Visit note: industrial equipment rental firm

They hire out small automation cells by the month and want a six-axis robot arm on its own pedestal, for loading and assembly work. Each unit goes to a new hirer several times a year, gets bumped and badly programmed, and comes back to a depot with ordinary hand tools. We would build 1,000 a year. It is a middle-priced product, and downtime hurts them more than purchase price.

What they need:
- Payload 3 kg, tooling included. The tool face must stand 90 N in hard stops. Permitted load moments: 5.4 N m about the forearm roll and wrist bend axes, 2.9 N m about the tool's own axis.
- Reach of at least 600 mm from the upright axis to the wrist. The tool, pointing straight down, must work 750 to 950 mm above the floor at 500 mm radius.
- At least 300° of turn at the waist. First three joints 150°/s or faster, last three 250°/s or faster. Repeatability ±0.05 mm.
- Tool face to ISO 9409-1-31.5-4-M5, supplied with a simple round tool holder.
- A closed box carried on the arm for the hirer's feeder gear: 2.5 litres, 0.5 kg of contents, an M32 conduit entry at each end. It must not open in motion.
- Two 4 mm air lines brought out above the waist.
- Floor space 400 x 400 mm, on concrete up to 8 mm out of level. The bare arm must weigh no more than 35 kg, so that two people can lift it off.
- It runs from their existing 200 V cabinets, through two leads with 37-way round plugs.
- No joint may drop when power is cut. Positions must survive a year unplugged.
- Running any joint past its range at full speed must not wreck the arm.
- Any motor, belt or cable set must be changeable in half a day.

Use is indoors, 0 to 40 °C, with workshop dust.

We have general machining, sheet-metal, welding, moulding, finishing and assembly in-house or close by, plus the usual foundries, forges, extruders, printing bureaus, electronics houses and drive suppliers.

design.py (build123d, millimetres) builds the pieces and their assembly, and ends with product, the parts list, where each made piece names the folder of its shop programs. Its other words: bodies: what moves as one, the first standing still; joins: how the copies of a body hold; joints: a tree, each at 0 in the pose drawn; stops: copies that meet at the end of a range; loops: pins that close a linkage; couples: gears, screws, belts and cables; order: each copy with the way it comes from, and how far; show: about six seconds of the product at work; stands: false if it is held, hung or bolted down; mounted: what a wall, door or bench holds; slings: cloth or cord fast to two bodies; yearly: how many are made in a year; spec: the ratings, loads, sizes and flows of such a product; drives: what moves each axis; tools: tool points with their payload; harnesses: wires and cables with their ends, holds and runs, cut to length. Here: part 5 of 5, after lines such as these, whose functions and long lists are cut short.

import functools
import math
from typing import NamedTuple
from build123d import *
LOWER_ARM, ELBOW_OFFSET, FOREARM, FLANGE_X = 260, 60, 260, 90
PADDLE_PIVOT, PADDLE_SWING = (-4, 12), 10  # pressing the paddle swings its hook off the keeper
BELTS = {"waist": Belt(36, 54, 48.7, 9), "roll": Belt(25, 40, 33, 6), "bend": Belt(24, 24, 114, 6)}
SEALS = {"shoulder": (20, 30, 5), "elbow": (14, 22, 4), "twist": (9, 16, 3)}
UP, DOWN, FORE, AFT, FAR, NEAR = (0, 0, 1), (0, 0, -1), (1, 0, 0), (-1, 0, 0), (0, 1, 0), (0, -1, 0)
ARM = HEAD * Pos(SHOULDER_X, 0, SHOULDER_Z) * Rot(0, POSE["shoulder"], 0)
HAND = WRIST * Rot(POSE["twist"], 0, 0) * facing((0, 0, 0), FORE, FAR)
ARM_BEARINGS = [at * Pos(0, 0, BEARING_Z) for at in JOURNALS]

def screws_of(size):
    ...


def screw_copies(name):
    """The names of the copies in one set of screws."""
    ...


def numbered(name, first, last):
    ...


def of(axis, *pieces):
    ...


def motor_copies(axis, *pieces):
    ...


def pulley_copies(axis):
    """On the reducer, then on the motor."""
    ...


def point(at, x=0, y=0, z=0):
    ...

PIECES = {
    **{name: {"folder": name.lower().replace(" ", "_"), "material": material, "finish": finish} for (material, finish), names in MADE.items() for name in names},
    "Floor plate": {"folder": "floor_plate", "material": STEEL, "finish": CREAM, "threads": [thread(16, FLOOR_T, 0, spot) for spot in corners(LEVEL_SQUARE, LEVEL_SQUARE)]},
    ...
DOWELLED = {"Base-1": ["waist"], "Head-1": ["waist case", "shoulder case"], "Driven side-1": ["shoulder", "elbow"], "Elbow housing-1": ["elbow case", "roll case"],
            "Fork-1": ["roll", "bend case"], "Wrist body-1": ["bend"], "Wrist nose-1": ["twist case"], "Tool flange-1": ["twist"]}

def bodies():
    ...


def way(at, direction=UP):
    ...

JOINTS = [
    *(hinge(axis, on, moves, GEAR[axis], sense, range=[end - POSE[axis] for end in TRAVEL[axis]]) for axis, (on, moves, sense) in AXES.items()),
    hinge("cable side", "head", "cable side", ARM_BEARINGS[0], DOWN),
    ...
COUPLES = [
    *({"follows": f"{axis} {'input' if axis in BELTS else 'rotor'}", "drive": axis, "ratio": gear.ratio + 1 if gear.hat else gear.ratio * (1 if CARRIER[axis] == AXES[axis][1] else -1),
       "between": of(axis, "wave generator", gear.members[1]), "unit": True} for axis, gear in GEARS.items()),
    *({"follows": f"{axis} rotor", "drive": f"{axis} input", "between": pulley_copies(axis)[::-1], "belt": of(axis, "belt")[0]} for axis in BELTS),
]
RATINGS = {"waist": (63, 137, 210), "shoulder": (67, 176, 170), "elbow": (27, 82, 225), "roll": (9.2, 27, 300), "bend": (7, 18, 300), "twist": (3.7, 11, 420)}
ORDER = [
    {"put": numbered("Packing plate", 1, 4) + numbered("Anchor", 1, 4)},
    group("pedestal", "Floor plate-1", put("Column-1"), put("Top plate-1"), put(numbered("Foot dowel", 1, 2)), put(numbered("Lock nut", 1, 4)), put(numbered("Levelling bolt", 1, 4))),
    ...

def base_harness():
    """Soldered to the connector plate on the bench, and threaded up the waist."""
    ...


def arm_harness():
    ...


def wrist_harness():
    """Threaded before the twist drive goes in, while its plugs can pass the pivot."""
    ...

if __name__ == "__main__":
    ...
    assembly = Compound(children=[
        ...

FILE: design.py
        *screws_of("ISO10642 M3x8"),  # Flush screw M3x8
        *screws_of("ISO10642 M4x10"),  # Flush screw M4x10
        *screws_of("ISO10642 M4x12"),  # Flush screw M4x12
        *screws_of("ISO4026 M4x4"),  # Grease plug M4x4
        *screws_of("ISO2338 3x6"),  # Dowel 3x6
        *screws_of("ISO2338 3x10"),  # Dowel 3x10
        *screws_of("ISO2338 4x8"),  # Dowel 4x8
        *screws_of("ISO2338 5x12"),  # Dowel 5x12
        *screws_of("ISO2338 5x16"),  # Dowel 5x16
        *screws_of("ISO2338 6x12"),  # Dowel 6x12
    ])

product = {
    "name": "Six-axis industrial robot arm on a pedestal",
    "yearly": 1000,
    "pieces": PIECES,
    "bodies": bodies(),
    "joins": [
        ["Column-1", "Floor plate-1", "weld"], ["Column-1", "Top plate-1", "weld"],  # MAG, all round
        *([bar, "Box shell-1", "weld"] for bar in numbered("Box bar", 1, 3)),  # TIG stitches
        ["Fixed leaf-1", "Box shell-1", "weld"], ["Door leaf-1", "Box door-1", "weld"], ["Stay eye-1", "Box bar-4", "weld"], ["Stay eye-2", "Box door-1", "weld"],
        ["Latch keeper-1", "Box bar-4", "weld"],  # TIG tacks
        *([dowel, "Top plate-1", "press"] for dowel in numbered("Foot dowel", 1, 2)),
        *([dowel, host, "press"] for host, names in DOWELLED.items() for name in names for dowel in screw_copies(f"{name} dowel")),
        *([block, other, "glue"] for block in numbered("Stop buffer", 1, 2) for other in ("Base-1", "Stop pin-1")),
        *([pad, "Driven side-1", "glue"] for name in ("Shoulder pad", "Elbow pad") for pad in numbered(name, 1, 2)),
        *([pulley_copies(axis)[0], *of(axis, "wave generator"), "glue"] for axis in BELTS),  # the key drives and the circlip holds; retaining compound only stops fretting
        *([f"Journal liner-{k}", f"Journal-{k}", "press"] for k in (1, 2)), ["Wrist sleeve-1", "Wrist body-1", "glue"],  # the sleeve is bonded with the bearing, which shuts it in
        ["Waist tube-1", "Base-1", "press"], ["Roll tube-1", "Fork-1", "press"], ["Blanking plug-1", "Fork-1", "press"],  # each is also caught by a collar or lip
        ["Waist seal-1", "Head-1", "press"], *([*of(axis, "seal", "adapter"), "press"] for axis in SEALS),
        *([f"Arm bearing outer-{k}", "Cable side-1", "glue"] for k in (1, 2)), ["Wrist bearing outer-1", "Wrist body-1", "glue"],  # retaining compound, as warm aluminium loses a press fit
        ["Flange pin-1", "Tool body-1", "press"], ["Tool pin-1", "Tool cap-1", "press"],
        *([standoff, "Connector plate-1", "press"] for standoff in numbered("Standoff", 1, 4)),
        *([f"Clinch nut-{k}", sheet, "press"] for k, sheet in enumerate(["Box shell-1"] * 4 + ["Box front-1"] * 2 + ["Head bracket-1"] * 2, 1)),
        *([nut, "Box door-1", "press"] for nut in numbered("Door nut", 1, 2)),  # standoffs and nuts clinch themselves into the sheet
        ["Lock body-1", "Box door-1", "snap"],
        *([f"Circlip-{k}", f"Journal-{k}", "snap"] for k in (1, 2)), *([*of(axis, "circlip", "wave generator"), "snap"] for axis in BELTS),  # each springs into its groove
    ],
    "joints": JOINTS,
    "loops": [{"between": ["cable side", "elbow housing"], "at": point(ARM_BEARINGS[1]), "axis": way(ARM, FAR)}],
    "couples": COUPLES,
    "stops": [{"joint": "door", "at": 0, "between": ["Box door-1", "Box bar-4"]},
              *({"joint": "latch", "at": end, "between": ["Latch paddle-1", "Latch case-1"]} for end in (0, PADDLE_SWING))],
    "slings": [["Door stay-1", "elbow housing", "box door"]],
    "drives": [{"joint": axis, "by": motor_copies(axis, "Stator", "Rotor"), "rated": rated, "peak": peak, "speed": speed, "brake": True} for axis, (rated, peak, speed) in RATINGS.items()],
    "tools": [{"on": "Tool flange-1", "at": point(HAND, z=FLANGE_X), "payload_kg": 3}],
    "harnesses": [base_harness(), arm_harness(), wrist_harness()],
    "order": ORDER,  # all screws and studs go in with threadlocker, reducer faces and cover rims with liquid gasket, the roll motor and its plate with heat paste; none is drawn
    "show": [
        {"move": {"shoulder": 50, "elbow": 25, "bend": 20}, "seconds": 1.2},
        {"move": {"shoulder": 0, "elbow": 30, "bend": 0, "twist": 180}, "seconds": 1},
        {"move": {"waist": -110, "roll": 90, "bend": -80, "twist": -180}, "seconds": 1.5},
        {"move": {"shoulder": 55, "elbow": 35, "roll": 0, "bend": 25}, "seconds": 1.2},
        {"move": {"waist": 0, "shoulder": 0, "elbow": 0, "bend": 0, "twist": 0}, "seconds": 1.5},
    ],
    "stands": False,
    "mounted": numbered("Anchor", 1, 4) + numbered("Packing plate", 1, 4),  # the anchors go on into the concrete; the packing is only clamped on it
    "spec": {
        "grams": 30000 + 47500 + 3200,
        "mates": [["Tool flange-1", "PCD 31.5"]],
        "loads": [{"on": "Tool flange-1", "newtons": 90, "way": list(DOWN)},  # 3 kg at 3 g
                  *({"joint": axis, "newton_metres": torque} for axis, torque in (("roll", 5.4), ("bend", 5.4), ("twist", 2.9)))],
    },
}
